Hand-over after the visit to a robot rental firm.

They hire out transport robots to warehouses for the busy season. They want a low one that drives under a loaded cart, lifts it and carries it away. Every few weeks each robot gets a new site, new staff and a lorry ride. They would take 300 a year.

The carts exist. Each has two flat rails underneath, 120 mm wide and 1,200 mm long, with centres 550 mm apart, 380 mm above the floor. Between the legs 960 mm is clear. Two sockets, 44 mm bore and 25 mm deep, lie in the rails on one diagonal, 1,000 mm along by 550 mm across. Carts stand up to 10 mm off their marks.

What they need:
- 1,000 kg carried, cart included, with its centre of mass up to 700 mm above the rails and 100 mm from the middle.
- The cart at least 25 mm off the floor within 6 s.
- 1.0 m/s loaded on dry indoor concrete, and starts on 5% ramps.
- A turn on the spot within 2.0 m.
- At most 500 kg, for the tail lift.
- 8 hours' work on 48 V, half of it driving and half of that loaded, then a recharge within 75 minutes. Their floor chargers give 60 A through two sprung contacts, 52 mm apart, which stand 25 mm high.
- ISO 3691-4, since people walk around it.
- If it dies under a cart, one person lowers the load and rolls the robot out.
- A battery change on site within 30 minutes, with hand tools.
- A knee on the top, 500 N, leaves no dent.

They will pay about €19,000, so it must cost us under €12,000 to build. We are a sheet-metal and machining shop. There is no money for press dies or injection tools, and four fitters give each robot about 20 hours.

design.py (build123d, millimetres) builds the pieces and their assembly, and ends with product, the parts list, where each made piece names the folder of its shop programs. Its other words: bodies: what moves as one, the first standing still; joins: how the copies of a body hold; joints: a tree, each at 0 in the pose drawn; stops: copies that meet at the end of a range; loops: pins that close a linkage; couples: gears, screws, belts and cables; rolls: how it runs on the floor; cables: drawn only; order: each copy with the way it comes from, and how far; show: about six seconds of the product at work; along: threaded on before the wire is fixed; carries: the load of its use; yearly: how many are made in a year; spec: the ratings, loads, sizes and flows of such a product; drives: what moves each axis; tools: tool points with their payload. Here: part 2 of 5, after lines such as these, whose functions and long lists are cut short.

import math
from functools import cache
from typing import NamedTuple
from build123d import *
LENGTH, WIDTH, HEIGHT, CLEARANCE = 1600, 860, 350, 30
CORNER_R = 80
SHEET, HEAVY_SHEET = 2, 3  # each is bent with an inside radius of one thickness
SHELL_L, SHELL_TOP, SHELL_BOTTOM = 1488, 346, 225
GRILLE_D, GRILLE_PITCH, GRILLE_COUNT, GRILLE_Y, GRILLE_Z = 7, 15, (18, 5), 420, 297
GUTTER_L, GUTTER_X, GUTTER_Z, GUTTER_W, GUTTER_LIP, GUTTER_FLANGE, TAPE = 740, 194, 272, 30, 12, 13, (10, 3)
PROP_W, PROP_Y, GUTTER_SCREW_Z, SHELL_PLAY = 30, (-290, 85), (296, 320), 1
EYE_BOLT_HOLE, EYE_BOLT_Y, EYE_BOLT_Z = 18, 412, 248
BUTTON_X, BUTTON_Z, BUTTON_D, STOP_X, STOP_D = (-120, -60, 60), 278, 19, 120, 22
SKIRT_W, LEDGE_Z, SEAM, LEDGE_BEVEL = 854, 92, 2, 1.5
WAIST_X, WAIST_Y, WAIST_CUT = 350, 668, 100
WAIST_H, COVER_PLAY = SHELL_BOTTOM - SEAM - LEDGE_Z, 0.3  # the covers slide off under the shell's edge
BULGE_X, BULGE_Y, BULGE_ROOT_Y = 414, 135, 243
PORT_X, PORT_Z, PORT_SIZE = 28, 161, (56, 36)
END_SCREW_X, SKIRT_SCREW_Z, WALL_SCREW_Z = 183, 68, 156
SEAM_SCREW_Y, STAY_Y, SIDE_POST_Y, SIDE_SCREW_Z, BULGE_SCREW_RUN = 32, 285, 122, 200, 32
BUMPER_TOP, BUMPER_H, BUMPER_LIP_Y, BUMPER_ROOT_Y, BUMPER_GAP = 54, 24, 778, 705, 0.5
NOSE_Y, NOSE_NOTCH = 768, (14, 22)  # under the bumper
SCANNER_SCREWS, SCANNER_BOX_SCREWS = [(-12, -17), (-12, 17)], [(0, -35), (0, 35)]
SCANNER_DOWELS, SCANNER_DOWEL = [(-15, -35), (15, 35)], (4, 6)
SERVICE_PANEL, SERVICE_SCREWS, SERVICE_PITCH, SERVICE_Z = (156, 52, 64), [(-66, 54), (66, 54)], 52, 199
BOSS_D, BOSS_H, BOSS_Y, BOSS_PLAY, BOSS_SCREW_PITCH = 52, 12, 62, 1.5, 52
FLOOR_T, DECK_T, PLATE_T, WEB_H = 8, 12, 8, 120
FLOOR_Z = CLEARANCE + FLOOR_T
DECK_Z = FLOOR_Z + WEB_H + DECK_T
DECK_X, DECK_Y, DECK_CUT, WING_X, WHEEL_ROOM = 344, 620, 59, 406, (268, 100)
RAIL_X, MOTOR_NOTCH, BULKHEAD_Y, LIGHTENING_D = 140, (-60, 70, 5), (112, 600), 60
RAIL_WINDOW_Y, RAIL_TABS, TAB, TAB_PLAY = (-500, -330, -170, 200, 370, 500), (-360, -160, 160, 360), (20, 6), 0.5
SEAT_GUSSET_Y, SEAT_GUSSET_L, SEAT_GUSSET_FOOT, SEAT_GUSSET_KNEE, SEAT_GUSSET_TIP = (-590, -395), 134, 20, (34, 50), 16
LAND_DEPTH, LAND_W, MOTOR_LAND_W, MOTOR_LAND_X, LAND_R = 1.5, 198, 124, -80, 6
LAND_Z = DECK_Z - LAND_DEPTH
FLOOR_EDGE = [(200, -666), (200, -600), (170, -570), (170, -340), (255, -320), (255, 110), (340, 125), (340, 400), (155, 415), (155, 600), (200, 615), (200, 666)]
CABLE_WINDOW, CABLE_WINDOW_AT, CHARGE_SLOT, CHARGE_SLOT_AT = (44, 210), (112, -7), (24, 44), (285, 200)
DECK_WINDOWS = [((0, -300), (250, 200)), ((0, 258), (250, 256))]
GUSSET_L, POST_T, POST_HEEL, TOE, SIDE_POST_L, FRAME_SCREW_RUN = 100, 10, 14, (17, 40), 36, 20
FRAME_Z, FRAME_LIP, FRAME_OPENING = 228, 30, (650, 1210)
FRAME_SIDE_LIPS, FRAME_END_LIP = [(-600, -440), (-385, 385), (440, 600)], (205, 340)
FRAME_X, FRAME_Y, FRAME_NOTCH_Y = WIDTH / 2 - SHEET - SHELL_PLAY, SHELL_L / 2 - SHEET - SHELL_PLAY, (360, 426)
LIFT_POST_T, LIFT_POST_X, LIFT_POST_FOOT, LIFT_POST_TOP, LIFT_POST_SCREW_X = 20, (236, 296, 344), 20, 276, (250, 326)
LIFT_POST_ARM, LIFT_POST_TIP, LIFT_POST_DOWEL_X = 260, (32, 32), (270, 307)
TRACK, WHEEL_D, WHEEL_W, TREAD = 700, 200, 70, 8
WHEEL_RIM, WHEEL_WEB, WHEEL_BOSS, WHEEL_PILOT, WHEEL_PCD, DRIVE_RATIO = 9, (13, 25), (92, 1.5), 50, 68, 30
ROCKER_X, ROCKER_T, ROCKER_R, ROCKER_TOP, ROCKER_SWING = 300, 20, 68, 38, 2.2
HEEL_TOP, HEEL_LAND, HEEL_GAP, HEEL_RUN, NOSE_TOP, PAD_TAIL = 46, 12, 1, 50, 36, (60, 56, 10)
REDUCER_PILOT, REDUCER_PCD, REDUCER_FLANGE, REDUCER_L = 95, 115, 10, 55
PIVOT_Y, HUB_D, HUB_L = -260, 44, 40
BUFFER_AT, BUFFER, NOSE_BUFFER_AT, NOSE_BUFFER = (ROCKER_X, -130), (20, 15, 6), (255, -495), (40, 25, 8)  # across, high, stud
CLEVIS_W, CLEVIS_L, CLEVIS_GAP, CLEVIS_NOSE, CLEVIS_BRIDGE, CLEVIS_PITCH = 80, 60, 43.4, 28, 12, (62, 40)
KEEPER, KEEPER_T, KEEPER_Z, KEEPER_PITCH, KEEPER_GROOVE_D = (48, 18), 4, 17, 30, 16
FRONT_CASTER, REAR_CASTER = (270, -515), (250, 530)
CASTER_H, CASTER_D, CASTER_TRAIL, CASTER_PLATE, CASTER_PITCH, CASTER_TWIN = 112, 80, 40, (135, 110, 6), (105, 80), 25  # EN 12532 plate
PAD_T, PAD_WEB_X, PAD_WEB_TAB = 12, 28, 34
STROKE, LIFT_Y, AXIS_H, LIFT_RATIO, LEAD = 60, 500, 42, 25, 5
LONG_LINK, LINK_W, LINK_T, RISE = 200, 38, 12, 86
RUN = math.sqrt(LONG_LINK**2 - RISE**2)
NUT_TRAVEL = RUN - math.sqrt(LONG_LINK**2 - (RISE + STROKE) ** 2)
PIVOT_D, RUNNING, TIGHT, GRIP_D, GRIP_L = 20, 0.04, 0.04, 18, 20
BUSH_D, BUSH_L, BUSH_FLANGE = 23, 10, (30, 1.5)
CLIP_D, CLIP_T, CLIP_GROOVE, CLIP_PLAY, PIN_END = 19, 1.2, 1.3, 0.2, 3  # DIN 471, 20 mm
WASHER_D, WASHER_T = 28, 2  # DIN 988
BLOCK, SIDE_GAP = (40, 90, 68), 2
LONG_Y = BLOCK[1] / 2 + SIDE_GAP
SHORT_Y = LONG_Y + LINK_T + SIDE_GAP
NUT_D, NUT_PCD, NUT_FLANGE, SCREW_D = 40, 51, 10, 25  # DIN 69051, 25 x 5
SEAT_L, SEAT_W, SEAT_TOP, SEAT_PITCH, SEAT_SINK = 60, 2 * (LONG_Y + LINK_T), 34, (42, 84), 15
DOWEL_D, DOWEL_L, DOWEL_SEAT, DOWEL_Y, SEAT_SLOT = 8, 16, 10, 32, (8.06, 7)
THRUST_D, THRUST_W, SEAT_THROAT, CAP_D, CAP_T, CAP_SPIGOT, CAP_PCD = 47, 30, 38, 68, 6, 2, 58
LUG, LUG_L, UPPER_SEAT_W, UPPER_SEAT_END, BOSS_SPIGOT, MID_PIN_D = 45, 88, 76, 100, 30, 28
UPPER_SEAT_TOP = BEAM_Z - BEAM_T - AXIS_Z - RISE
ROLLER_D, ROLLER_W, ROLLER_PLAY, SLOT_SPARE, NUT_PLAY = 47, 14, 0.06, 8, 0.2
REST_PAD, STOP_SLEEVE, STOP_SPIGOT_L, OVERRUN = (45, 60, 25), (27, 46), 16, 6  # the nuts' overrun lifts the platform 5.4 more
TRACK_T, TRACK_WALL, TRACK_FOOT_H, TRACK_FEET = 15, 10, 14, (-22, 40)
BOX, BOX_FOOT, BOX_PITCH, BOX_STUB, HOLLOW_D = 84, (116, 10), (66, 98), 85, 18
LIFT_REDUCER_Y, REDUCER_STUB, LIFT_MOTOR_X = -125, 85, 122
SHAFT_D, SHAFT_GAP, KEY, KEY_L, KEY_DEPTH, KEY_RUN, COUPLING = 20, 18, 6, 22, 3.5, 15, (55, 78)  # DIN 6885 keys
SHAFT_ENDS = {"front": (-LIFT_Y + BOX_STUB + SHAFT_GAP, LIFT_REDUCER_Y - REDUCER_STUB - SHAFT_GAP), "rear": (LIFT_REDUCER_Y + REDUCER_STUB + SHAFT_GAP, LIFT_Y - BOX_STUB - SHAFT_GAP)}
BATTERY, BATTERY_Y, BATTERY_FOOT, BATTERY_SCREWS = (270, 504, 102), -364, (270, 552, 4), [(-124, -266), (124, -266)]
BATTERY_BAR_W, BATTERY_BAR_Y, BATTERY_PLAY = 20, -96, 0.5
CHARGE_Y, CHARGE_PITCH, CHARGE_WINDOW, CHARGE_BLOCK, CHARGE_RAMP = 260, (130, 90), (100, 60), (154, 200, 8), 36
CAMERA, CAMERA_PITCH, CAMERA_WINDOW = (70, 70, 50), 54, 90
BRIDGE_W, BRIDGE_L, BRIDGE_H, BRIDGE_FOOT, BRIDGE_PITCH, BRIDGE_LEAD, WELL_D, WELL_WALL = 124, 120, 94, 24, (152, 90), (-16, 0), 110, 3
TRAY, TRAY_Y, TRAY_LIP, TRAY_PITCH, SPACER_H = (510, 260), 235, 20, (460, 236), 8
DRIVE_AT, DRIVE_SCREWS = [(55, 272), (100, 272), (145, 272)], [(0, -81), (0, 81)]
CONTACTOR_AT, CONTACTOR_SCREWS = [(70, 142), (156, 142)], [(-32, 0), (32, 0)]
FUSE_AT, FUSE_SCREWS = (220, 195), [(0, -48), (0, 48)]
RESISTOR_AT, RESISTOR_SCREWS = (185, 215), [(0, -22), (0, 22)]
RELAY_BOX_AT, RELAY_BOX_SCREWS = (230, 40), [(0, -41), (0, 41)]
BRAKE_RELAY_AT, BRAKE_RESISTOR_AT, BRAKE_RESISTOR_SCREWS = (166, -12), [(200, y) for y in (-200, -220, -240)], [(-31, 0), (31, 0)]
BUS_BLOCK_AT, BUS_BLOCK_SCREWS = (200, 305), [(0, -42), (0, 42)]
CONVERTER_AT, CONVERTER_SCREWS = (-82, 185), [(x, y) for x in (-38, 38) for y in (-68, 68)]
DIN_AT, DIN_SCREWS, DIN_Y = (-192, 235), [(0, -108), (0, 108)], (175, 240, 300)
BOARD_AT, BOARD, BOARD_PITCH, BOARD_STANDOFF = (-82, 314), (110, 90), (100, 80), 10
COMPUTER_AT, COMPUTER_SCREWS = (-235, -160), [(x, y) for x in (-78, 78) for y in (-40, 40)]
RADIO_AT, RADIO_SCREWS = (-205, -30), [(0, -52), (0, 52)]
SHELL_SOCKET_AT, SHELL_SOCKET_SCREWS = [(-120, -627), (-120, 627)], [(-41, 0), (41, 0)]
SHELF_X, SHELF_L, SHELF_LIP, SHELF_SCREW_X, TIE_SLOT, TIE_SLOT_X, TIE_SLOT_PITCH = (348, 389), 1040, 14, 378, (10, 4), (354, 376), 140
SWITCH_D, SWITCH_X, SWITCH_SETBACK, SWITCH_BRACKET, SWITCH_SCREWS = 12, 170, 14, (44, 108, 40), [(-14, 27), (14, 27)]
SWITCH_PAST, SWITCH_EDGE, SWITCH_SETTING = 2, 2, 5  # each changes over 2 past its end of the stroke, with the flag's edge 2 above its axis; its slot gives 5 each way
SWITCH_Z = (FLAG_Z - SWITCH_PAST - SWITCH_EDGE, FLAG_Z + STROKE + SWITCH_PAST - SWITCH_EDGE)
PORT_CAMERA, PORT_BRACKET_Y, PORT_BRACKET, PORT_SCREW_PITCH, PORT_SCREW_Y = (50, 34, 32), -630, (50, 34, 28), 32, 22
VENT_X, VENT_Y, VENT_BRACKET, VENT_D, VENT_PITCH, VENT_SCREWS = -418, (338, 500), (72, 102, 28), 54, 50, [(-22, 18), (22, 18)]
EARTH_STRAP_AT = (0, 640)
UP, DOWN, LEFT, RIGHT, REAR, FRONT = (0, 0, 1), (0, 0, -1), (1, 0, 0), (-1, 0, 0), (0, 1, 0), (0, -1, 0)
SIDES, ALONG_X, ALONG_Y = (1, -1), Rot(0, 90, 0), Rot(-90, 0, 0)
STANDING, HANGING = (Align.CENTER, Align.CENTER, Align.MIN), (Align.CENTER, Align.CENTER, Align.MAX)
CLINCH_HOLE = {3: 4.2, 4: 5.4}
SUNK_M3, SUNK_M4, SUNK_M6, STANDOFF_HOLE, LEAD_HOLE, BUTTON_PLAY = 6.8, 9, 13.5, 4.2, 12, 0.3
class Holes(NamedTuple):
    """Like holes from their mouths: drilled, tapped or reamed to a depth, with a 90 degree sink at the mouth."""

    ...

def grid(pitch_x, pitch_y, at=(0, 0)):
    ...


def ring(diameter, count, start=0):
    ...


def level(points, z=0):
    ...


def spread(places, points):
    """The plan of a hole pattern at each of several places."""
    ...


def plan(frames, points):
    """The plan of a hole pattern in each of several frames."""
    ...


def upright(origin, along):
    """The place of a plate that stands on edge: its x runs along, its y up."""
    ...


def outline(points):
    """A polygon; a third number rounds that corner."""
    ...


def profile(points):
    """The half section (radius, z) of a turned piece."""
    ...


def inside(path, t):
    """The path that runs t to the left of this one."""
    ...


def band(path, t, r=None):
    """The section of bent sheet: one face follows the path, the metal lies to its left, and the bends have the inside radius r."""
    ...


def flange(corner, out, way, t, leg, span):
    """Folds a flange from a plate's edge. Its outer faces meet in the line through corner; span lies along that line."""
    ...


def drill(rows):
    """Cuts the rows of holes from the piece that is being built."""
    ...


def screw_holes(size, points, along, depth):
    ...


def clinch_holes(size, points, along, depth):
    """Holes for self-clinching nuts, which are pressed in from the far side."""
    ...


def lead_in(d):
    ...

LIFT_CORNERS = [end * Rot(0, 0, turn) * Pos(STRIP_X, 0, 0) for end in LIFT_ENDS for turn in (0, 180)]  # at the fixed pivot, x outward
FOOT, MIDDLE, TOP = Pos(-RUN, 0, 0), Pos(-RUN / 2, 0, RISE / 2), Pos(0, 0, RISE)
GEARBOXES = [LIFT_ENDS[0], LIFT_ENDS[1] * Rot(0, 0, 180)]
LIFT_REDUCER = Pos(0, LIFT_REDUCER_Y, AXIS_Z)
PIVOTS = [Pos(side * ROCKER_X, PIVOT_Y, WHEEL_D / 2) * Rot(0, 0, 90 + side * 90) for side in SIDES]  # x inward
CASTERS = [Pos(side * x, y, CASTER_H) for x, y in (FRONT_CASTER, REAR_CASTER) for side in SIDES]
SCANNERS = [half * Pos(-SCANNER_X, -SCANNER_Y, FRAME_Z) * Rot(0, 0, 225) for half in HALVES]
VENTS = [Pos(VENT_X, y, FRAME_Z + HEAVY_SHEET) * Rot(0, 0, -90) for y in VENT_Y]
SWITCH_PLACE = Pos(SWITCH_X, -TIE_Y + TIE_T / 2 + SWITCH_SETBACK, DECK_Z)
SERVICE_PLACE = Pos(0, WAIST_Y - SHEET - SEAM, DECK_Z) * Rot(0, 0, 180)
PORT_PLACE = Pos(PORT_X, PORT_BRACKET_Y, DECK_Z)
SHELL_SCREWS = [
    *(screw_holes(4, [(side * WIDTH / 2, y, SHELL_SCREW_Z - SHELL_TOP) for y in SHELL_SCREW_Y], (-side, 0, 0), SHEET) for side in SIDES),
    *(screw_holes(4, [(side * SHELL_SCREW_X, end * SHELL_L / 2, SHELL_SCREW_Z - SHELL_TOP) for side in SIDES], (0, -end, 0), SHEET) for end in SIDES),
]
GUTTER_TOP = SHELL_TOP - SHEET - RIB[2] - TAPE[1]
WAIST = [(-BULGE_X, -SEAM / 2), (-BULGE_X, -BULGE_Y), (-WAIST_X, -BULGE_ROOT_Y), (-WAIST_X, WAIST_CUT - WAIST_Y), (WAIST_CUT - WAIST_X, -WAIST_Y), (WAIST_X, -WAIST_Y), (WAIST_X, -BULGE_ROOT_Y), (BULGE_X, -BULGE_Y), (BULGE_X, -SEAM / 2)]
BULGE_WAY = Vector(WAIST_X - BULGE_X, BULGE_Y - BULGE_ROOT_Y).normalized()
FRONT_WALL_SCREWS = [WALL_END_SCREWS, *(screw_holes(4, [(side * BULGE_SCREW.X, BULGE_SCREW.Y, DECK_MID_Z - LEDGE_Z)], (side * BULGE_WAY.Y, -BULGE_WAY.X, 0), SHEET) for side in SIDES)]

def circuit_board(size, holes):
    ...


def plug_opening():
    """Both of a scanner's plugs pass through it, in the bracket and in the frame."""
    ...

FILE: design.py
# ==== Lift linkage

NUT_PATTERN = [(NUT_PCD / 2 * math.sin(a), side * NUT_PCD / 2 * math.cos(a)) for side in SIDES for a in map(math.radians, (-45, 0, 45))]
NUT_SCREWS = screw_holes(6, [(-BLOCK[0] / 2 - NUT_FLANGE, y, z) for y, z in NUT_PATTERN], LEFT, NUT_FLANGE)
BLOCK_THREADS = Holes([(-BLOCK[0] / 2, y, z) for y, z in NUT_PATTERN], LEFT, 6, 13, "tap", blind=True)
BLOCK_PIN_HOLES = [Holes([(0, side * BLOCK[1] / 2, 0)], (0, -side, 0), GRIP_D, BLOCK[1], "ream", sink=lead_in(GRIP_D)) for side in SIDES]
NUT_BORE = Holes([(-BLOCK[0] / 2, 0, 0)], LEFT, NUT_D + NUT_PLAY, BLOCK[0], sink=lead_in(NUT_D))


def make_nut_block():
    """The nut floats in its bore, and is screwed tight once the block stands on its rollers."""
    with BuildPart() as part:
        Box(*BLOCK)
        drill([NUT_BORE, BLOCK_THREADS, *BLOCK_PIN_HOLES])
    return part.part


SEAT_SCREWS = screw_holes(8, level(grid(*SEAT_PITCH), SEAT_TOP), DOWN, SEAT_TOP + AXIS_H)
SEAT_SINKS = SEAT_SCREWS._replace(d=14, depth=SEAT_SINK)
SEAT_THREADS = Holes([(SEAT_L / 2, y, z) for y, z in ring(CAP_PCD, 4, 45)], RIGHT, 5, 12, "tap", blind=True)
SEAT_PIN_HOLES = [Holes([(0, side * SEAT_W / 2, 0)], (0, -side, 0), GRIP_D, GRIP_L + 1, "ream", blind=True, sink=lead_in(GRIP_D)) for side in SIDES]
THRUST_DEPTH = THRUST_W + CAP_SPIGOT
THRUST_BORE = Holes([(SEAT_L / 2, 0, 0)], RIGHT, THRUST_D, THRUST_DEPTH, sink=lead_in(THRUST_D))


def make_lower_seat():
    """Carries the short links, and the bearings on which the screw pulls. Its slot slides on two dowels as the coupling engages."""
    with BuildPart() as part:
        with BuildSketch(Plane.YZ):
            with Locations((0, (SEAT_TOP - AXIS_H) / 2)):
                Rectangle(SEAT_W, SEAT_TOP + AXIS_H)
            Circle(SEAT_THROAT / 2, mode=Mode.SUBTRACT)
        extrude(amount=SEAT_L / 2, both=True)
        with Locations((0, 0, -AXIS_H)):
            Box(SEAT_SLOT[0], SEAT_W, SEAT_SLOT[1], align=STANDING, mode=Mode.SUBTRACT)
        drill([THRUST_BORE, SEAT_THREADS, SEAT_SCREWS, SEAT_SINKS, *SEAT_PIN_HOLES])
    return part.part


def make_rest_pad():
    """Catches the lug if the lift overruns downward."""
    with BuildPart() as part:
        Box(*REST_PAD, align=STANDING)
    return part.part


STOP_L, STOP_SPIGOT_R = RUN - NUT_TRAVEL - (BLOCK[0] + SEAT_L) / 2 - OVERRUN, (SEAT_THROAT + 0.1) / 2
STOP_PROFILE = [(STOP_SPIGOT_R - 1, STOP_SPIGOT_L), (STOP_SPIGOT_R, STOP_SPIGOT_L - 1), (STOP_SPIGOT_R, 0), (STOP_SLEEVE[1] / 2, 0), (STOP_SLEEVE[1] / 2, -STOP_L)]


def make_stop_sleeve():
    """Stands round the screw and catches the nut block if the lift overruns upward; the thrust goes straight into the seat."""
    return turned([(STOP_SLEEVE[0] / 2, STOP_SPIGOT_L), *STOP_PROFILE, (STOP_SLEEVE[0] / 2, -STOP_L)])


CAP_SCREWS = screw_holes(5, level(ring(CAP_PCD, 4, 45), CAP_T), DOWN, CAP_T)


def make_bearing_cap():
    spigot, r = (THRUST_D - 0.2) / 2, CAP_D / 2
    with BuildPart() as part:
        revolve(profile([(SEAT_THROAT / 2, -CAP_SPIGOT), (spigot - 0.4, -CAP_SPIGOT), (spigot, 0.4 - CAP_SPIGOT), (spigot, 0), (r, 0), (r, CAP_T - 0.5), (r - 0.5, CAP_T), (SEAT_THROAT / 2, CAP_T)]), Axis.Z)
        drill([CAP_SCREWS])
    return part.part


SEAT_PLATE_T = UPPER_SEAT_TOP - LUG / 2
SEAT_PLATE_HOLES = [Holes(level(grid(BOSS_SCREW_PITCH, BOSS_SCREW_PITCH, (0, BOSS_Y))), DOWN, 6, SEAT_PLATE_T, "tap"), Holes([(0, 0, 0)], DOWN, 8, SEAT_PLATE_T, "tap")]
LUG_BORE = Holes([(0, -LUG_L / 2, 0)], REAR, PIVOT_D, LUG_L, "ream", sink=lead_in(PIVOT_D))
BOSS_THREAD = Holes([(0, 0, BOSS_H)], DOWN, 16, BOSS_H + SEAT_PLATE_T - 3, "tap")
SEAT_BOSS = [(BOSS_SPIGOT / 2 - 1, 3 - SEAT_PLATE_T), (BOSS_SPIGOT / 2, 4 - SEAT_PLATE_T), (BOSS_SPIGOT / 2, 0), (BOSS_D / 2, 0), (BOSS_D / 2, BOSS_H - 1), (BOSS_D / 2 - 1, BOSS_H)]


def make_seat_plate(holes=SEAT_PLATE_HOLES):
    with BuildPart() as part:
        with BuildSketch():
            with Locations((0, (UPPER_SEAT_END - LUG_L / 2) / 2)):
                RectangleRounded(UPPER_SEAT_W, UPPER_SEAT_END + LUG_L / 2, 5)
            with Locations((0, BOSS_Y)):
                Circle(BOSS_SPIGOT / 2 + 0.1, mode=Mode.SUBTRACT)
        extrude(amount=-SEAT_PLATE_T)
        drill(holes)
    return part.part


def make_seat_lug():
    """Floats along its pin, so that braking loads the guide pads and not the links."""
    with BuildPart() as part:
        Box(LUG, LUG_L, LUG)
        drill([LUG_BORE])
    return part.part


def make_seat_boss():
    """Shows in the strip's pocket as a second seat for a pin."""
    with BuildPart() as part:
        revolve(profile([(0, SEAT_BOSS[0][1]), *SEAT_BOSS, (0, BOSS_H)]), Axis.Z)
        drill([BOSS_THREAD])
    return part.part


def link_bores(d, *runs):
    return Holes([(x, 0, LINK_T / 2) for x in runs], DOWN, d, LINK_T, "ream", sink=lead_in(d))


LONG_LINK_HOLES = [link_bores(BUSH_D, 0, LONG_LINK), link_bores(PIVOT_D, LONG_LINK / 2)]
SHORT_LINK_HOLES = [link_bores(BUSH_D, 0, LONG_LINK / 2)]


def link(length, holes):
    with BuildPart() as part:
        with BuildSketch():
            with Locations((length / 2, 0)):
                SlotCenterToCenter(length, LINK_W)
        extrude(amount=LINK_T / 2, both=True)
        drill(holes)
    return part.part


def make_long_link(holes=LONG_LINK_HOLES):
    return link(LONG_LINK, holes)


def make_short_link(holes=SHORT_LINK_HOLES):
    return link(LONG_LINK / 2, holes)


JOURNAL_R, PIN_CHAMFER = (PIVOT_D - RUNNING) / 2, 0.8


def clipped_end(clip):
    """A journal's outline from its circlip groove, which begins at clip, to the axis."""
    end = clip + CLIP_GROOVE + PIN_END
    return [(JOURNAL_R, clip), (CLIP_D / 2, clip), (CLIP_D / 2, clip + CLIP_GROOVE), (JOURNAL_R, clip + CLIP_GROOVE), (JOURNAL_R, end - PIN_CHAMFER), (JOURNAL_R - PIN_CHAMFER, end), (0, end)]


def both_ends(half):
    return [(r, -z) for r, z in reversed(half)] + half


GRIP_R = (GRIP_D + TIGHT) / 2
GRIP = [(0, -GRIP_L), (GRIP_R - PIN_CHAMFER, -GRIP_L), (GRIP_R, PIN_CHAMFER - GRIP_L), (GRIP_R, 0), (JOURNAL_R, 0)]
ROLLER_CLIP, SHORT_CLIP, LONG_CLIP = SHORT_Y + ROLLER_W + CLIP_PLAY, SHORT_Y + LINK_T + WASHER_T + CLIP_PLAY, LONG_Y + LINK_T + WASHER_T + CLIP_PLAY
FOOT_PIN = GRIP + clipped_end(ROLLER_CLIP - BLOCK[1] / 2)
SEAT_PIN = GRIP + clipped_end(SHORT_CLIP - SEAT_W / 2)
TOP_PIN = both_ends(clipped_end(LONG_CLIP))
MID_PIN = both_ends([(MID_PIN_D / 2, LONG_Y), (JOURNAL_R, LONG_Y), *clipped_end(SHORT_CLIP)])


def turned(points):
    with BuildPart() as part:
        revolve(profile(points), Axis.Z)
    return part.part


def make_foot_pin():
    return turned(FOOT_PIN)


def make_seat_pin():
    return turned(SEAT_PIN)


def make_middle_pin():
    return turned(MID_PIN)


def make_top_pin():
    return turned(TOP_PIN)


TRACK_R = ROLLER_D / 2 + TRACK_WALL
TRACK_REACH = NUT_TRAVEL / 2 + SLOT_SPARE + TRACK_R
TRACK_SCREWS = screw_holes(6, [(foot + math.copysign(TRACK_REACH - TRACK_WALL, foot), 0, TRACK_FOOT_H - AXIS_H) for foot in TRACK_FEET], DOWN, TRACK_FOOT_H)
TRACKS = [FOOT * Pos(NUT_TRAVEL / 2, side * (SHORT_Y + ROLLER_W / 2), 0) for side in SIDES]


def make_roller_track(holes=(TRACK_SCREWS,), stock=0):
    """Holds the nut block level and at the screw's height. The rollers never reach the slot's ends."""
    ends, sole = [(math.copysign(TRACK_REACH, foot), foot) for foot in TRACK_FEET], -AXIS_H - stock
    inner, outer = ([(x + foot, sole), (x + foot, TRACK_FOOT_H - AXIS_H), (x, TRACK_FOOT_H - AXIS_H, 5), (x, TRACK_R, TRACK_R)] for x, foot in ends)
    with BuildPart() as part:
        with BuildSketch(Plane.XZ):
            add(outline(outer + inner[::-1]))
            SlotCenterToCenter(NUT_TRAVEL + 2 * SLOT_SPARE, ROLLER_D + ROLLER_PLAY - 2 * stock, mode=Mode.SUBTRACT)
        extrude(amount=TRACK_T / 2, both=True)
        drill(holes)
    return part.part


def line_shaft(length):
    with BuildPart() as part:
        Cylinder(SHAFT_D / 2, length, rotation=(0, 90, 0))
        chamfer(part.edges().filter_by(GeomType.CIRCLE), 0.5)
        with BuildSketch(Plane.XY.offset(SHAFT_D / 2 - KEY_DEPTH)):
            with GridLocations(length - 2 * KEY_RUN, 0, 2, 1):
                SlotOverall(KEY_L, KEY)
        extrude(amount=KEY, mode=Mode.SUBTRACT)
    return part.part


SHAFT_L = {name: end - start for name, (start, end) in SHAFT_ENDS.items()}


def make_front_shaft():
    return line_shaft(SHAFT_L["front"])


def make_rear_shaft():
    return line_shaft(SHAFT_L["rear"])


# ==== Rockers and wheels

PAD_Z = CASTER_H - WHEEL_D / 2
REDUCER_PATTERN = ring(REDUCER_PCD, 8, 22.5)
ROCKER_HOLES = [Holes(level(REDUCER_PATTERN, ROCKER_T / 2), DOWN, 8, ROCKER_T, "tap")]


def make_rocker(holes=ROCKER_HOLES, pilot=REDUCER_PILOT):
    """Its nose lies on the caster's pad, and its heel stands in the pad's slot, with a land for the weld behind the caster's plate."""
    nose, heel = FRONT_CASTER[1] - CASTER_PLATE[1] / 2 + 8, FRONT_CASTER[1] + CASTER_PLATE[1] / 2
    top = [(0, ROCKER_TOP), (PIVOT_Y - CLEVIS_L, ROCKER_TOP, 200), (heel, HEEL_TOP, 200), (nose, NOSE_TOP, 5)]
    arm = [*top, (nose, PAD_Z + PAD_T), (heel + HEEL_LAND, PAD_Z + PAD_T, HEEL_GAP), (heel + HEEL_LAND, 0, 20), (heel + HEEL_RUN, -ROCKER_TOP, 40), (0, -ROCKER_TOP)]
    with BuildPart() as part:
        with BuildSketch() as sketch:
            add(outline(arm))
            Circle(ROCKER_R)
            fillet([v for v in sketch.vertices() if -ROCKER_R < v.X < 0], 30)
            Circle(pilot / 2, mode=Mode.SUBTRACT)
            with Locations((PIVOT_Y, 0)):
                Circle(HUB_D / 2 + 0.1, mode=Mode.SUBTRACT)
        extrude(amount=ROCKER_T / 2, both=True)
        drill(holes)
    return part.part


def make_rocker_hub():
    with BuildPart() as part:
        Cylinder(HUB_D / 2, HUB_L)
        Hole(BUSH_D / 2)
        chamfer(part.edges().filter_by(GeomType.CIRCLE), 0.5)
    return part.part


CLEVIS_TOP = DECK_Z - DECK_T - WHEEL_D / 2
CLEVIS_THREADS = Holes(level(grid(*CLEVIS_PITCH), CLEVIS_TOP), DOWN, 8, 16, "tap", blind=True)
CLEVIS_DOWELS = Holes([(side * CLEVIS_PITCH[0] / 2, 0, CLEVIS_TOP) for side in SIDES], DOWN, DOWEL_D, DOWEL_SEAT, "ream", blind=True, sink=lead_in(DOWEL_D))
CLEVIS_BORE = Holes([(CLEVIS_W / 2, 0, 0)], RIGHT, PIVOT_D, CLEVIS_W, "ream", sink=lead_in(PIVOT_D))
KEEPER_THREADS = Holes([(CLEVIS_W / 2, side * KEEPER_PITCH / 2, KEEPER_Z) for side in SIDES], RIGHT, 5, 10, "tap", blind=True)
FORK_HALF = [(CLEVIS_GAP / 2 + 1.5, -CLEVIS_NOSE, 0), (CLEVIS_GAP / 2, 1.5 - CLEVIS_NOSE, 0), (CLEVIS_GAP / 2, CLEVIS_TOP - CLEVIS_BRIDGE, 11)]
CLEVIS_HALF = [(CLEVIS_W / 2, CLEVIS_TOP, 0), (CLEVIS_W / 2, -CLEVIS_NOSE, 0), *FORK_HALF]


def make_clevis():
    """Its two dowels aim the wheel, and take the twist of a side skid off the screws."""
    with BuildPart() as part:
        extrude(Plane.XZ * outline(CLEVIS_HALF + [(-x, z, r) for x, z, r in reversed(CLEVIS_HALF)]), amount=CLEVIS_L / 2, both=True)
        drill([CLEVIS_THREADS, CLEVIS_DOWELS, CLEVIS_BORE, KEEPER_THREADS])
    return part.part


KEEPER_END = CLEVIS_W / 2 + KEEPER_T + 0.2
ROCKER_PIN = [
    (0, -CLEVIS_W / 2), (JOURNAL_R - PIN_CHAMFER, -CLEVIS_W / 2), (JOURNAL_R, PIN_CHAMFER - CLEVIS_W / 2), (JOURNAL_R, CLEVIS_W / 2 - 0.1), (KEEPER_GROOVE_D / 2 - 0.2, CLEVIS_W / 2 - 0.1),
    (KEEPER_GROOVE_D / 2 - 0.2, KEEPER_END), (JOURNAL_R, KEEPER_END), (JOURNAL_R, KEEPER_END + PIN_END - PIN_CHAMFER), (JOURNAL_R - PIN_CHAMFER, KEEPER_END + PIN_END), (0, KEEPER_END + PIN_END),
]
KEEPER_SCREWS = screw_holes(5, [(side * KEEPER_PITCH / 2, 0, KEEPER_T) for side in SIDES], DOWN, KEEPER_T)


def make_rocker_pin():
    return turned(ROCKER_PIN)


def make_keeper_plate():
    with BuildPart() as part:
        with BuildSketch():
            RectangleRounded(*KEEPER, 3)
        extrude(amount=KEEPER_T)
        drill([KEEPER_SCREWS])
    return part.part


PAD_HOLES = [Holes(level(grid(*CASTER_PITCH), PAD_T), DOWN, 10, PAD_T, "tap")]


def make_caster_pad(holes=PAD_HOLES):
    with BuildPart() as part:
        with BuildSketch():
            RectangleRounded(*CASTER_PLATE[:2], 8)
            with GridLocations(2 * PAD_WEB_X, 0, 2, 1):
                Rectangle(PLATE_T + TAB_PLAY, TAB[0] + TAB_PLAY, mode=Mode.SUBTRACT)
        extrude(amount=PAD_T)
        drill(holes)
    return part.part


def make_rocker_pad(holes=PAD_HOLES):
    """A front caster's seat, drawn as the left one lies. Its two tails straddle the rocker: one unbroken fillet, 8 mm below and 6 above, runs round the heel, over both tips and along the nose."""
    x, y = CASTER_PLATE[0] / 2, CASTER_PLATE[1] / 2
    outer, inner = (ROCKER_X - FRONT_CASTER[0] + side * (ROCKER_T + TAB_PLAY) / 2 for side in SIDES)
    (root, length, tip), slot_end = PAD_TAIL, y + HEEL_LAND - HEEL_GAP
    slot = [(outer, y + length), (outer, slot_end), (inner, slot_end), (inner, y + length)]
    tails = [(outer + tip, y + length, 4), *slot, (inner - tip, y + length, 4), (inner - root, y, 10)]
    with BuildPart() as part:
        extrude(outline([(-x, -y, 8), (x, -y, 8), (x, y, 8), *tails, (-x, y, 8)]), amount=PAD_T)
        drill(holes)
    return part.part


RIM_D = WHEEL_D - 2 * TREAD
WHEEL_SCREWS = screw_holes(8, level(ring(WHEEL_PCD, 8), WHEEL_WEB[1]), DOWN, WHEEL_WEB[1] - WHEEL_WEB[0])
HUB_DRAFT, RIM_GROOVE, RIM_GROOVE_Z, RIM_POCKET, RIM_POCKETS = 2, (6, 3), 20, (10, 3), 16
RIM_HOLES = [Holes([(x, y, 0)], (-u, -v, 0), RIM_POCKET[0], RIM_POCKET[1] + 0.5, blind=True) for (x, y), (u, v) in zip(ring(RIM_D + 1, RIM_POCKETS), ring(2, RIM_POCKETS))]


def hub_side(face, way, stock=0):
    """One side of the casting from boss to rim, with machining stock on the boss and on the rim's end."""
    (boss_d, boss_h), rim, end = WHEEL_BOSS, RIM_D / 2 - WHEEL_RIM, way * (WHEEL_W / 2 + stock)
    web, draft = face - way * boss_h, math.tan(math.radians(HUB_DRAFT))
    return [(boss_d / 2 - 2 * stock, face + way * stock), (boss_d / 2 + 2 * boss_h, web, 4), (rim, web, 6), (rim + abs(end - web) * draft, end)]


def make_wheel_hub():
    """The tread is bonded to the rim, and keyed in its grooves and pockets."""
    (near, far), bore, r, w = WHEEL_WEB, WHEEL_PILOT / 2, RIM_D / 2, WHEEL_W / 2
    with BuildPart() as part:
        revolve(profile([(bore, near + 1), (bore + 1, near), *hub_side(near, -1), (r, -w), (r, w), *hub_side(far, 1)[::-1], (bore, far)]), Axis.Z)
        with BuildSketch(Plane.XZ):
            with Locations((r, RIM_GROOVE_Z), (r, -RIM_GROOVE_Z)):
                Rectangle(2 * RIM_GROOVE[1], RIM_GROOVE[0])
        revolve(axis=Axis.Z, mode=Mode.SUBTRACT)
        drill([WHEEL_SCREWS, *RIM_HOLES])
    return part.part


def make_tyre():
    root, w = RIM_D / 2 - WHEEL_RIM + 2, WHEEL_W / 2
    with BuildPart() as part:
        revolve(profile([(root, -w), (WHEEL_D / 2, -w, 4), (WHEEL_D / 2, w, 4), (root, w)]), Axis.Z)
        add(make_wheel_hub(), mode=Mode.SUBTRACT)
    return part.part


# ==== Chassis

STAY_X = RAIL_X + PLATE_T
STAY_L, STAY_TOE = DECK_X - STAY_X - 4, SKIRT_W / 2 - HEAVY_SHEET - COVER_PLAY - STAY_X
POST_L, POST_H, POST_TOE = WAIST_Y - SHEET - DECK_Y, FRAME_Z - FLOOR_Z, SHELL_L / 2 - HEAVY_SHEET - DECK_Y
SIDE_POST_X, SIDE_POST_H = BULGE_X - SHEET - SIDE_POST_L, FRAME_Z - DECK_Z
PAD_WEB_H, PROP_H = DECK_Z - DECK_T - CASTER_H - PAD_T, GUTTER_TOP - SHEET - DECK_Z


class Webs(NamedTuple):
    """The places of like plates that stand on edge in the weldment, and where their tabs lie along the lower and the upper edge."""

    places: list
    below: tuple = ()
    above: tuple = ()
    t: float = PLATE_T
    height: float = WEB_H


def outward(x, ys, z=FLOOR_Z):
    return [upright((side * x, y, z), (side, 0, 0)) for side in SIDES for y in ys]


RAILS = Webs([upright((side * (RAIL_X + PLATE_T / 2), 0, FLOOR_Z), REAR) for side in SIDES], RAIL_TABS, RAIL_TABS)
BULKHEADS = Webs([upright((0, y, FLOOR_Z), LEFT) for y in BULKHEAD_Y], [0], [0])
GUSSETS = Webs(outward(STAY_X, [PIVOT_Y]), [GUSSET_L / 2], [GUSSET_L / 2])
SEAT_GUSSETS = Webs(outward(STAY_X, SEAT_GUSSET_Y), above=[SEAT_GUSSET_L / 2])
STAYS = Webs(outward(STAY_X, [STAY_Y]), [STAY_L / 2], [STAY_L / 2])
END_POSTS = Webs([upright((side * END_SCREW_X, end * DECK_Y, FLOOR_Z), (0, end, 0)) for end in (-1, 1) for side in SIDES], [FRAME_SCREW_RUN], t=POST_T)
SIDE_POSTS = Webs(outward(SIDE_POST_X, [SIDE_POST_Y], DECK_Z), [TAB[0] / 2], t=POST_T)
PROPS = Webs(outward(GUTTER_X - PROP_W, PROP_Y, DECK_Z), [PROP_W / 2], t=POST_T)
PAD_WEBS = Webs([at * upright((side * PAD_WEB_X, 0, PAD_T), REAR) for at in CASTERS[2:] for side in SIDES], [0], [PAD_WEB_TAB], height=PAD_WEB_H)


def tab_slots(webs, tabs):
    """Cuts the slots for these tabs from the plan that is being sketched."""
    for place in webs.places:
        with Locations(*plan([place], [(x, 0) for x in tabs])):
            Rectangle(TAB[0] + TAB_PLAY, webs.t + TAB_PLAY, rotation=90 * abs(Plane(place).x_dir.Y), mode=Mode.SUBTRACT)


LIFT_POST_PLACES = [upright((0, end * EYE_BOLT_Y, LAND_Z), (side, 0, 0)) for end in (-1, 1) for side in SIDES]
BOX_PATTERN = grid(*BOX_PITCH)
BUFFERS, NOSE_BUFFERS = ([(side * x, y) for side in SIDES] for x, y in (BUFFER_AT, NOSE_BUFFER_AT))
CLEVIS_SCREWS = screw_holes(8, level(plan(PIVOTS, grid(*CLEVIS_PITCH))), DOWN, DECK_T)
FLOOR_CAMERA_SCREWS = screw_holes(4, level(grid(CAMERA_PITCH, CAMERA_PITCH)), DOWN, DECK_T)
DECK_DOWELS = Holes(level(plan(LIFT_CORNERS, [(0, side * DOWEL_Y) for side in SIDES]), -LAND_DEPTH), DOWN, DOWEL_D, DECK_T - LAND_DEPTH, "ream", sink=lead_in(DOWEL_D))
DECK_POST_DOWELS = DECK_DOWELS._replace(points=level(plan(LIFT_POST_PLACES, [(x, 0) for x in LIFT_POST_DOWEL_X]), -LAND_DEPTH))
DECK_CLEVIS_DOWELS = DECK_DOWELS._replace(points=level(plan(PIVOTS, CLEVIS_DOWELS.points), -DECK_T), along=UP, depth=DECK_T)
PORT_SCREWS = [(side * PORT_SCREW_PITCH / 2, PORT_SCREW_Y) for side in SIDES]

DECK_THREADS = {
    4: spread([COMPUTER_AT], COMPUTER_SCREWS) + spread([RADIO_AT], RADIO_SCREWS) + spread([RELAY_BOX_AT, BRAKE_RELAY_AT], RELAY_BOX_SCREWS) + spread(BRAKE_RESISTOR_AT, BRAKE_RESISTOR_SCREWS) + plan([PORT_PLACE], PORT_SCREWS),
    5: grid(*BRIDGE_PITCH) + plan([SWITCH_PLACE], SWITCH_SCREWS) + plan([SERVICE_PLACE], SERVICE_SCREWS),
    6: plan([corner * track for corner in LIFT_CORNERS for track in TRACKS], TRACK_SCREWS.points) + grid(*TRAY_PITCH, (0, TRAY_Y)) + BUFFERS,
    8: plan(LIFT_CORNERS, grid(*SEAT_PITCH)) + plan([*GEARBOXES, LIFT_REDUCER], BOX_PATTERN) + NOSE_BUFFERS,
    12: plan(LIFT_POST_PLACES, [(x, 0) for x in LIFT_POST_SCREW_X]),
}
DECK_HOLES = [
    *(Holes(level(points), DOWN, size, DECK_T, "tap") for size, points in DECK_THREADS.items()),
    CLEVIS_SCREWS, FLOOR_CAMERA_SCREWS, DECK_DOWELS, DECK_POST_DOWELS, DECK_CLEVIS_DOWELS,
    *(Holes([tuple(Vector(*row.points[0][:2], -DECK_T / 2) + Vector(row.along) * SHEET)], row.along, 4, 9, "tap", blind=True) for row in FRONT_WALL_SCREWS[1:]),
]


def make_deck_plate(holes=DECK_HOLES, lands=True):
    """Gearboxes, seats, tracks and lifting posts stand on three lands, which are milled in one plane after welding. The clevises' seats are masked from the coat."""
    corner = Vector(inside(WAIST, SHEET)[-2])
    wing = [(x, -corner.Y - BULGE_WAY.Y * (x - corner.X) / BULGE_WAY.X, 5) for x in (WING_X, DECK_X)]
    quarter = [(*WHEEL_ROOM, 10), (WING_X, WHEEL_ROOM[1], 5), *wing, (DECK_X, DECK_Y - DECK_CUT, 10), (DECK_X - DECK_CUT, DECK_Y, 10)]
    half = [(x, -y, r) for x, y, r in reversed(quarter)] + quarter
    with BuildPart() as part:
        with BuildSketch():
            add(outline(half + [(-x, y, r) for x, y, r in reversed(half)]))
            for at, size in DECK_WINDOWS:
                with Locations(at):
                    RectangleRounded(*size, 20, mode=Mode.SUBTRACT)
            with Locations(*[(side * CABLE_WINDOW_AT[0], CABLE_WINDOW_AT[1]) for side in SIDES]):
                RectangleRounded(*CABLE_WINDOW, 10, mode=Mode.SUBTRACT)
            with Locations(CHARGE_SLOT_AT):
                RectangleRounded(*CHARGE_SLOT, 10, mode=Mode.SUBTRACT)
            for webs in (RAILS, BULKHEADS, GUSSETS, SEAT_GUSSETS, STAYS, PAD_WEBS):
                tab_slots(webs, webs.above)
            for webs in (SIDE_POSTS, PROPS):
                tab_slots(webs, webs.below)
        extrude(amount=-DECK_T)
        if lands:
            with BuildSketch():
                with GridLocations(0, 2 * LIFT_Y, 1, 2):
                    Rectangle(WIDTH, LAND_W)
                with Locations((MOTOR_LAND_X, LIFT_REDUCER_Y)):
                    RectangleRounded(WIDTH, MOTOR_LAND_W, LAND_R, align=(Align.MIN, Align.CENTER))
            extrude(amount=-LAND_DEPTH, mode=Mode.SUBTRACT)
        drill(holes)
    return part.part


FLOOR_HOLES = [
    Holes(level(spread([(0, BATTERY_Y)], BATTERY_SCREWS)), DOWN, 8, FLOOR_T, "tap"),
    Holes(level(grid(*CHARGE_PITCH, (0, CHARGE_Y)) + [EARTH_STRAP_AT]), DOWN, 6, FLOOR_T, "tap"),
]


def make_floor_plate(holes=FLOOR_HOLES):
    with BuildPart() as part:
        with BuildSketch():
            add(outline([(x, y, 6) for x, y in FLOOR_EDGE] + [(-x, y, 6) for x, y in reversed(FLOOR_EDGE)]))
            RectangleRounded(CAMERA_WINDOW, CAMERA_WINDOW, 8, mode=Mode.SUBTRACT)
            with Locations((0, CHARGE_Y)):
                RectangleRounded(*CHARGE_WINDOW, 5, mode=Mode.SUBTRACT)
            for webs in (RAILS, BULKHEADS, GUSSETS, STAYS, END_POSTS):
                tab_slots(webs, webs.below)
        extrude(amount=-FLOOR_T)
        drill(holes)
    return part.part


def on_edge(points, t, windows=(), tabs=(), holes=()):
    """A plate that stands on edge."""
    with BuildPart() as part:
        with BuildSketch():
            add(outline(points))
            for x in windows:
                with Locations((x, WEB_H / 2)):
                    Circle(LIGHTENING_D / 2, mode=Mode.SUBTRACT)
            for at in tabs:
                with Locations(at):
                    Rectangle(TAB[0], 2 * TAB[1])
        extrude(amount=t / 2, both=True)
        drill(holes)
    return part.part


def web(webs, points, windows=(), holes=()):
    return on_edge(points, webs.t, windows, [(x, 0) for x in webs.below] + [(x, webs.height) for x in webs.above], holes)


def make_side_rail():
    start, end, sill = MOTOR_NOTCH
    return web(RAILS, [(-DECK_Y, 0), (DECK_Y, 0), (DECK_Y, WEB_H), (end, WEB_H), (end, sill, 8), (start, sill, 8), (start, WEB_H), (-DECK_Y, WEB_H)], RAIL_WINDOW_Y)


def make_bulkhead():
    return web(BULKHEADS, [(-RAIL_X, 0), (RAIL_X, 0), (RAIL_X, WEB_H), (-RAIL_X, WEB_H)], (-RAIL_X / 2, RAIL_X / 2))


def make_battery_bar():
    """The battery's rear foot slides under it, so that both of its screws lie at the front."""
    with BuildPart() as part:
        Box(2 * RAIL_X, BATTERY_BAR_W, PLATE_T, align=STANDING)
    return part.part


def make_pivot_gusset():
    return web(GUSSETS, [(0, 0), (GUSSET_L, 0), (GUSSET_L, WEB_H), (0, WEB_H)], [GUSSET_L / 2])


def make_seat_gusset():
    """Props the deck under a front seat, clear of the caster's swing."""
    return web(SEAT_GUSSETS, [(0, 0), (SEAT_GUSSET_FOOT, 0), (*SEAT_GUSSET_KNEE, 30), (SEAT_GUSSET_L, WEB_H - SEAT_GUSSET_TIP, 4), (SEAT_GUSSET_L, WEB_H), (0, WEB_H)])


def make_pad_web():
    half = CASTER_PLATE[1] / 2 - 8
    return web(PAD_WEBS, [(-half, 0), (half, 0), (half, PAD_WEB_H), (-half, PAD_WEB_H)])


def edge_thread(x, y):
    return Holes([(x, y, 0)], RIGHT, 4, 9, "tap", blind=True)


def top_thread(x, y):
    return Holes([(x, y, 0)], FRONT, 6, 12, "tap", blind=True)


STAY_HOLES = [edge_thread(STAY_TOE, SKIRT_SCREW_Z - FLOOR_Z)]
END_POST_HOLES = [edge_thread(POST_TOE, SKIRT_SCREW_Z - FLOOR_Z), edge_thread(POST_L, WALL_SCREW_Z - FLOOR_Z), top_thread(FRAME_SCREW_RUN, POST_H)]
SIDE_POST_HOLES = [edge_thread(SIDE_POST_L - COVER_PLAY, SIDE_SCREW_Z - DECK_Z), top_thread(SIDE_POST_L / 2, SIDE_POST_H)]
PROP_HOLES = [Holes([(PROP_W, z - DECK_Z, 0) for z in GUTTER_SCREW_Z], RIGHT, 5, 10, "tap", blind=True)]


def make_side_stay(holes=STAY_HOLES):
    return web(STAYS, [(0, 0), (STAY_L, 0), (STAY_TOE, TOE[0]), (STAY_TOE, TOE[1]), (STAY_L, TOE[1], 8), (STAY_L, WEB_H), (0, WEB_H)], (STAY_L / 4, 3 * STAY_L / 4), holes)


def make_end_post(holes=END_POST_HOLES):
    """Its nose passes the skirt and props the bumper; the lamps' leads lie over its toe and come away with the cover."""
    reach, prop = NOSE_Y - DECK_Y, BUMPER_TOP - HEAVY_SHEET - FLOOR_Z
    nose, heel = [(reach, 0, 2), (reach, prop, 2), (POST_TOE, prop, 1)], [(0, POST_H), (0, WEB_H), (-POST_HEEL, WEB_H), (-POST_HEEL, 0)]
    return web(END_POSTS, [*nose, (POST_TOE, TOE[1]), (POST_L, TOE[1], 3), (POST_L, POST_H), *heel], (), holes)


def make_side_post(holes=SIDE_POST_HOLES):
    edge = SIDE_POST_L - COVER_PLAY
    return web(SIDE_POSTS, [(0, 0), (edge, 0), (edge, SIDE_POST_H), (0, SIDE_POST_H)], (), holes)


def make_gutter_prop(holes=PROP_HOLES):
    return web(PROPS, [(0, 0), (PROP_W, 0), (PROP_W, PROP_H, 3), (0, PROP_H, 3)], (), holes)


LIFT_POST_H = LIFT_POST_TOP - LAND_Z
LIFT_POST_DOWELS = Holes([(x, 0, 0) for x in LIFT_POST_DOWEL_X], REAR, DOWEL_D, DOWEL_L / 2, "ream", blind=True, sink=lead_in(DOWEL_D))
LIFT_POST_SCREWS = [screw_holes(12, [(x, h, 0)], FRONT, h) for x, h in zip(LIFT_POST_SCREW_X, (LIFT_POST_FOOT, LIFT_POST_H))]
LIFT_POST_HOLES = [
    *LIFT_POST_SCREWS, Holes([(FRAME_X, EYE_BOLT_Z - LAND_Z, 0)], RIGHT, 12, 24, "tap", blind=True), Holes([(SHELF_SCREW_X, LIFT_POST_ARM - LAND_Z, 0)], FRONT, 4, 8, "tap", blind=True),
]


def make_lifting_post(holes=(*LIFT_POST_HOLES, LIFT_POST_DOWELS), stock=0):
    """Its foot is milled square and dowelled, so that its face guides the platform. It takes an M12 lifting point, whose 30 mm collar clamps the shell on the post's tip."""
    (toe, inner, outer), (tip_l, tip_h) = LIFT_POST_X, LIFT_POST_TIP
    under, arm, eye = FRAME_Z + HEAVY_SHEET - LAND_Z, LIFT_POST_ARM - LAND_Z, EYE_BOLT_Z - LAND_Z
    tip = [(FRAME_X, under), (FRAME_X, eye + tip_h / 2), (FRAME_X - tip_l, eye + tip_h / 2), (FRAME_X - tip_l - 4, arm)]
    points = [(toe, -stock), (outer, -stock), (outer, under, 2), *tip, (outer, arm, 3), (outer, LIFT_POST_H), (inner, LIFT_POST_H), (inner, LIFT_POST_FOOT, 8), (toe, LIFT_POST_FOOT)]
    return on_edge(points, LIFT_POST_T, holes=holes)


FRAME_SCREWS = screw_holes(6, level(grid(2 * END_SCREW_X, 2 * (DECK_Y + FRAME_SCREW_RUN)) + [(side * (SIDE_POST_X + SIDE_POST_L / 2), SIDE_POST_Y) for side in SIDES], HEAVY_SHEET), DOWN, HEAVY_SHEET)
FRAME_NUTS = [clinch_holes(4, [tuple(Vector(p) + Vector(row.along) * (SHEET + SHELL_PLAY) + Vector(0, 0, SHELL_TOP - FRAME_Z)) for p in row.points], row.along, HEAVY_SHEET) for row in SHELL_SCREWS]
SCANNER_NUTS = clinch_holes(4, level(plan(SCANNERS, SCANNER_BOX_SCREWS)), UP, HEAVY_SHEET)
SCANNER_HEAD_HOLES = Holes(level(plan(SCANNERS, SCANNER_SCREWS)), UP, 9, HEAVY_SHEET)
FRAME_DOWELS = Holes(level(plan(SCANNERS, SCANNER_DOWELS), HEAVY_SHEET), DOWN, SCANNER_DOWEL[0], HEAVY_SHEET, "ream")
FRAME_HOLES = [
    Holes(level(plan(VENTS, VENT_SCREWS), HEAVY_SHEET), DOWN, 3, HEAVY_SHEET, "tap"), Holes(level(spread(SHELL_SOCKET_AT, SHELL_SOCKET_SCREWS), HEAVY_SHEET), DOWN, 4, HEAVY_SHEET, "tap"), FRAME_DOWELS,
]


def make_upper_frame(holes=FRAME_HOLES):
    """Closes the gap between waist and shell, and carries the shell and the scanners."""
    fold = 2 * HEAVY_SHEET
    with BuildPart() as part:
        with BuildSketch():
            RectangleRounded(2 * (FRAME_X - fold), 2 * (FRAME_Y - fold), CORNER_R - fold)
            RectangleRounded(*FRAME_OPENING, 20, mode=Mode.SUBTRACT)
            with GridLocations(0, sum(FRAME_NOTCH_Y), 1, 2):
                RectangleRounded(2 * (LIFT_POST_X[2] + 3), FRAME_NOTCH_Y[1] - FRAME_NOTCH_Y[0], 3, mode=Mode.SUBTRACT)
            with Locations(*[Pos(0, 0, -FRAME_Z) * at for at in SCANNERS]):
                add(plug_opening(), mode=Mode.SUBTRACT)
        extrude(amount=HEAVY_SHEET)
        for side in SIDES:
            for span in FRAME_SIDE_LIPS:
                flange((side * FRAME_X, 0, 0), (side, 0, 0), UP, HEAVY_SHEET, FRAME_LIP, span)
            for end in SIDES:
                flange((0, end * FRAME_Y, 0), (0, end, 0), UP, HEAVY_SHEET, FRAME_LIP, sorted(side * x for x in FRAME_END_LIP))
        drill([FRAME_SCREWS, SCANNER_NUTS, SCANNER_HEAD_HOLES, *FRAME_NUTS, *holes])
    return part.part


# ==== Trays and brackets of the electrics

TRAY_SCREWS = screw_holes(6, level(grid(*TRAY_PITCH, (0, TRAY_Y))), DOWN, HEAVY_SHEET)
TRAY_PATTERNS = [(DRIVE_AT, DRIVE_SCREWS), (CONTACTOR_AT, CONTACTOR_SCREWS), ([FUSE_AT], FUSE_SCREWS), ([RESISTOR_AT], RESISTOR_SCREWS), ([BUS_BLOCK_AT], BUS_BLOCK_SCREWS), ([CONVERTER_AT], CONVERTER_SCREWS), ([DIN_AT], DIN_SCREWS)]
TRAY_NUTS = clinch_holes(4, level([p for pattern in TRAY_PATTERNS for p in spread(*pattern)]), DOWN, HEAVY_SHEET)


def make_electrical_tray():
    lip = TRAY_LIP - HEAVY_SHEET
    with BuildPart() as part:
        section = [(-TRAY[0] / 2, lip), (-TRAY[0] / 2, -HEAVY_SHEET), (TRAY[0] / 2, -HEAVY_SHEET), (TRAY[0] / 2, lip)]
        extrude(Plane.XZ.offset(-TRAY_Y) * band(section, HEAVY_SHEET), amount=TRAY[1] / 2, both=True)
        drill([TRAY_SCREWS, Holes(level(grid(*BOARD_PITCH, BOARD_AT)), DOWN, STANDOFF_HOLE, HEAVY_SHEET), TRAY_NUTS])
    return part.part


SHELF_SCREWS = screw_holes(4, [(SHELF_SCREW_X, end * EYE_BOLT_Y, SHEET) for end in SIDES], DOWN, SHEET)


def make_cable_shelf():
    """Lies on two lifting posts beside a beam, and keeps the long cables out of the lift's way. Their ties are left off."""
    inner, outer = SHELF_X
    with BuildPart() as part:
        extrude(Plane.XZ * band([(inner, 0), (outer, 0), (outer, SHELF_LIP)], SHEET), amount=SHELF_L / 2, both=True)
        with BuildSketch():
            with Locations(*[(x, 0) for x in TIE_SLOT_X]):
                with GridLocations(0, TIE_SLOT_PITCH, 1, SHELF_L // TIE_SLOT_PITCH + 1):
                    SlotOverall(*TIE_SLOT, rotation=90)
        extrude(amount=SHEET, mode=Mode.SUBTRACT)
        drill([SHELF_SCREWS])
    return part.part


def make_control_board():
    return circuit_board(BOARD, grid(*BOARD_PITCH))


BRIDGE_SCREWS = screw_holes(5, level(grid(*BRIDGE_PITCH), SHEET), DOWN, SHEET)
TOP_CAMERA_SCREWS = screw_holes(4, level(grid(CAMERA_PITCH, CAMERA_PITCH), BRIDGE_H - SHEET), UP, SHEET)
WELL_H = SHELL_TOP - SHEET - 1 - DECK_Z - BRIDGE_H


def make_camera_bridge():
    """Stands over the line shaft, on the turning axis."""
    half = [(BRIDGE_W / 2 + BRIDGE_FOOT, SHEET), (BRIDGE_W / 2, SHEET), (BRIDGE_W / 2, BRIDGE_H)]
    with BuildPart() as part:
        extrude(Plane.XZ * band(half + [(-x, z) for x, z in reversed(half)], SHEET), amount=BRIDGE_L / 2, both=True)
        drill([BRIDGE_SCREWS, TOP_CAMERA_SCREWS, Holes([(*BRIDGE_LEAD, BRIDGE_H)], DOWN, LEAD_HOLE, SHEET)])
    return part.part


def make_camera_well():
    with BuildPart() as part:
        Cylinder(WELL_D / 2, WELL_H, align=STANDING)
        Hole(WELL_D / 2 - WELL_WALL)
    return part.part


def angle_bracket(size, t, rows):
    """Its upright stands at y = 0, and its foot lies toward +y."""
    width, height, foot = size
    with BuildPart() as part:
        extrude(Plane.YZ * band([(0, height), (0, 0), (foot, 0)], t), amount=width / 2, both=True)
        drill(rows)
    return part.part


SWITCH_BRACKET_SCREWS = screw_holes(5, level(SWITCH_SCREWS, HEAVY_SHEET), DOWN, HEAVY_SHEET)
SWITCH_SEATS = [(0, 0, z - DECK_Z) for z in SWITCH_Z]
SERVICE_PANEL_SCREWS = screw_holes(5, level(SERVICE_SCREWS, HEAVY_SHEET), DOWN, HEAVY_SHEET)
SERVICE_HOLES = Holes([(k * SERVICE_PITCH, 0, SERVICE_Z - DECK_Z) for k in (-1, 0, 1)], REAR, STOP_D + BUTTON_PLAY, HEAVY_SHEET)
VENT_BRACKET_SCREWS = screw_holes(3, level(VENT_SCREWS, SHEET), DOWN, SHEET)
VENT_H = GRILLE_Z - FRAME_Z - HEAVY_SHEET
FAN_SCREWS = screw_holes(4, [(x, 0, z) for x, z in grid(VENT_PITCH, VENT_PITCH, (0, VENT_H))], REAR, SHEET)
PORT_BRACKET_SCREWS = screw_holes(4, level(PORT_SCREWS, SHEET), DOWN, SHEET)
PORT_CAMERA_SCREWS = screw_holes(4, [(side * PORT_SCREW_PITCH / 2, SHEET, PORT_Z - DECK_Z - 6) for side in SIDES], FRONT, SHEET)


def make_switch_bracket():
    """Each switch is set for height in its slot with the platform on, and clamped between its two nuts."""
    with BuildPart() as part:
        add(angle_bracket(SWITCH_BRACKET, HEAVY_SHEET, [SWITCH_BRACKET_SCREWS]))
        with BuildSketch(Plane.XZ):
            with Locations(*[(x, z) for x, _, z in SWITCH_SEATS]):
                SlotCenterToCenter(2 * SWITCH_SETTING, SWITCH_D + BUTTON_PLAY, rotation=90)
        extrude(amount=-HEAVY_SHEET, mode=Mode.SUBTRACT)
    return part.part


def make_service_panel():
    """Carries the isolator, the brake release and the rescue socket, where a hand reaches them under a cart. It stays on the chassis when the covers come off."""
    return angle_bracket(SERVICE_PANEL, HEAVY_SHEET, [SERVICE_PANEL_SCREWS, SERVICE_HOLES])


def make_vent_bracket():
    return angle_bracket(VENT_BRACKET, SHEET, [VENT_BRACKET_SCREWS, FAN_SCREWS, Holes([(0, 0, VENT_H)], REAR, VENT_D, SHEET)])


def make_port_bracket():
    width, foot, drop = PORT_BRACKET
    with BuildPart() as part:
        extrude(Plane.YZ * band([(foot, SHEET), (0, SHEET), (0, SHEET - drop)], SHEET), amount=width / 2, both=True)
        drill([PORT_BRACKET_SCREWS, PORT_CAMERA_SCREWS])
    return part.part


# ==== Standard parts

HEAD = {3: (5.5, 2.5), 4: (7, 3), 5: (8.5, 4), 6: (10, 5), 8: (13, 6), 10: (16, 8), 12: (18, 10)}  # ISO 4762: head and key


def socket(top, key, depth):
    extrude(Plane.XY.offset(top) * outline(ring(key / math.cos(math.radians(30)), 6)), amount=-depth, mode=Mode.SUBTRACT)


def shank(d, length):
    tip = min(0.6, 0.12 * d)
    return [(0, -length), (d / 2 - tip, -length), (d / 2, tip - length)]


@cache
def make_cap_screw(d, length):
    head, key = HEAD[d]
    with BuildPart() as part:
        revolve(profile([*shank(d, length), (d / 2, 0), (head / 2, 0), (head / 2, 0.9 * d), (head / 2 - 0.1 * d, d), (0, d)]), Axis.Z)
        socket(d, key, 0.55 * d)
    return part.part


@cache
def make_button_screw(length, d=4):
    """ISO 7380, M4 or M5."""
    r, rim, height, crown = 0.95 * d, 0.1 * d, 0.55 * d, 0.4 * d
    with BuildPart() as part:
        with BuildSketch(Plane.XZ):
            with BuildLine():
                Polyline((crown, height), (0, height), *shank(d, length), (d / 2, 0), (r, 0), (r, rim))
                RadiusArc((r, rim), (crown, height), -1.05 * d)
            make_face()
        revolve(axis=Axis.Z)
        socket(height, d / 2 + 0.5, 0.35 * d)
    return part.part


@cache
def make_sunk_screw(length, d=6):
    """ISO 10642."""
    with BuildPart() as part:
        revolve(profile([*shank(d, length), (d / 2, -0.62 * d), (1.12 * d, 0), (0, 0)]), Axis.Z)
        socket(0, 2 * d / 3, 0.4 * d)
    return part.part


@cache
def make_sleeve(bore, outside, length):
    with BuildPart() as part:
        Cylinder(outside / 2, length, align=STANDING)
        Hole(bore / 2)
    return part.part


def make_dowel():
    """ISO 8745; its grooved half is drawn plain and tight."""
    r, grooved = (DOWEL_D - RUNNING) / 2, (DOWEL_D + TIGHT) / 2
    return turned([(0, 0), (r - 0.6, 0), (grooved, 0.6), (grooved, DOWEL_L / 2), (r, DOWEL_L / 2 + 1), (r, DOWEL_L - 0.6), (r - 0.6, DOWEL_L), (0, DOWEL_L)])


def make_scanner_dowel():
    """ISO 8745, drawn like the seats' dowels."""
    (d, length), grooved = SCANNER_DOWEL, (SCANNER_DOWEL[0] + TIGHT) / 2
    return turned([(0, 0), (d / 2 - 0.3, 0), (grooved, -0.3), (grooved, -length / 2), (d / 2, -length / 2 - 0.5), (d / 2, 0.3 - length), (d / 2 - 0.3, -length), (0, -length)])


@cache
def make_clinch_nut(d):
    (body, height), shank_r = {3: (6.3, 1.5), 4: (7.9, 2)}[d], CLINCH_HOLE[d] / 2
    return turned([(d / 2, -0.9), (shank_r, -0.9), (shank_r, 0), (body / 2, 0), (body / 2, height), (d / 2, height)])


def make_bush():
    (flange_d, flange_t), r = BUSH_FLANGE, (BUSH_D + TIGHT) / 2
    return turned([(PIVOT_D / 2, -flange_t), (flange_d / 2, -flange_t), (flange_d / 2, 0), (r, 0), (r, BUSH_L - 0.4), (r - 0.4, BUSH_L), (PIVOT_D / 2, BUSH_L)])


def make_circlip():
    with BuildPart() as part:
        with BuildSketch():
            with Locations((0, -0.6)):
                Circle(11.5)
            with GridLocations(6, 0, 2, 1):
                with Locations((0, 11)):
                    Circle(2.4)
                    Circle(1, mode=Mode.SUBTRACT)
            Circle(CLIP_D / 2, mode=Mode.SUBTRACT)
            Rectangle(1.6, 15, align=(Align.CENTER, Align.MIN), mode=Mode.SUBTRACT)
        extrude(amount=CLIP_T)
    return part.part


def make_key():
    with BuildPart() as part:
        with BuildSketch():
            SlotOverall(KEY_L, KEY)
        extrude(amount=KEY)
    return part.part
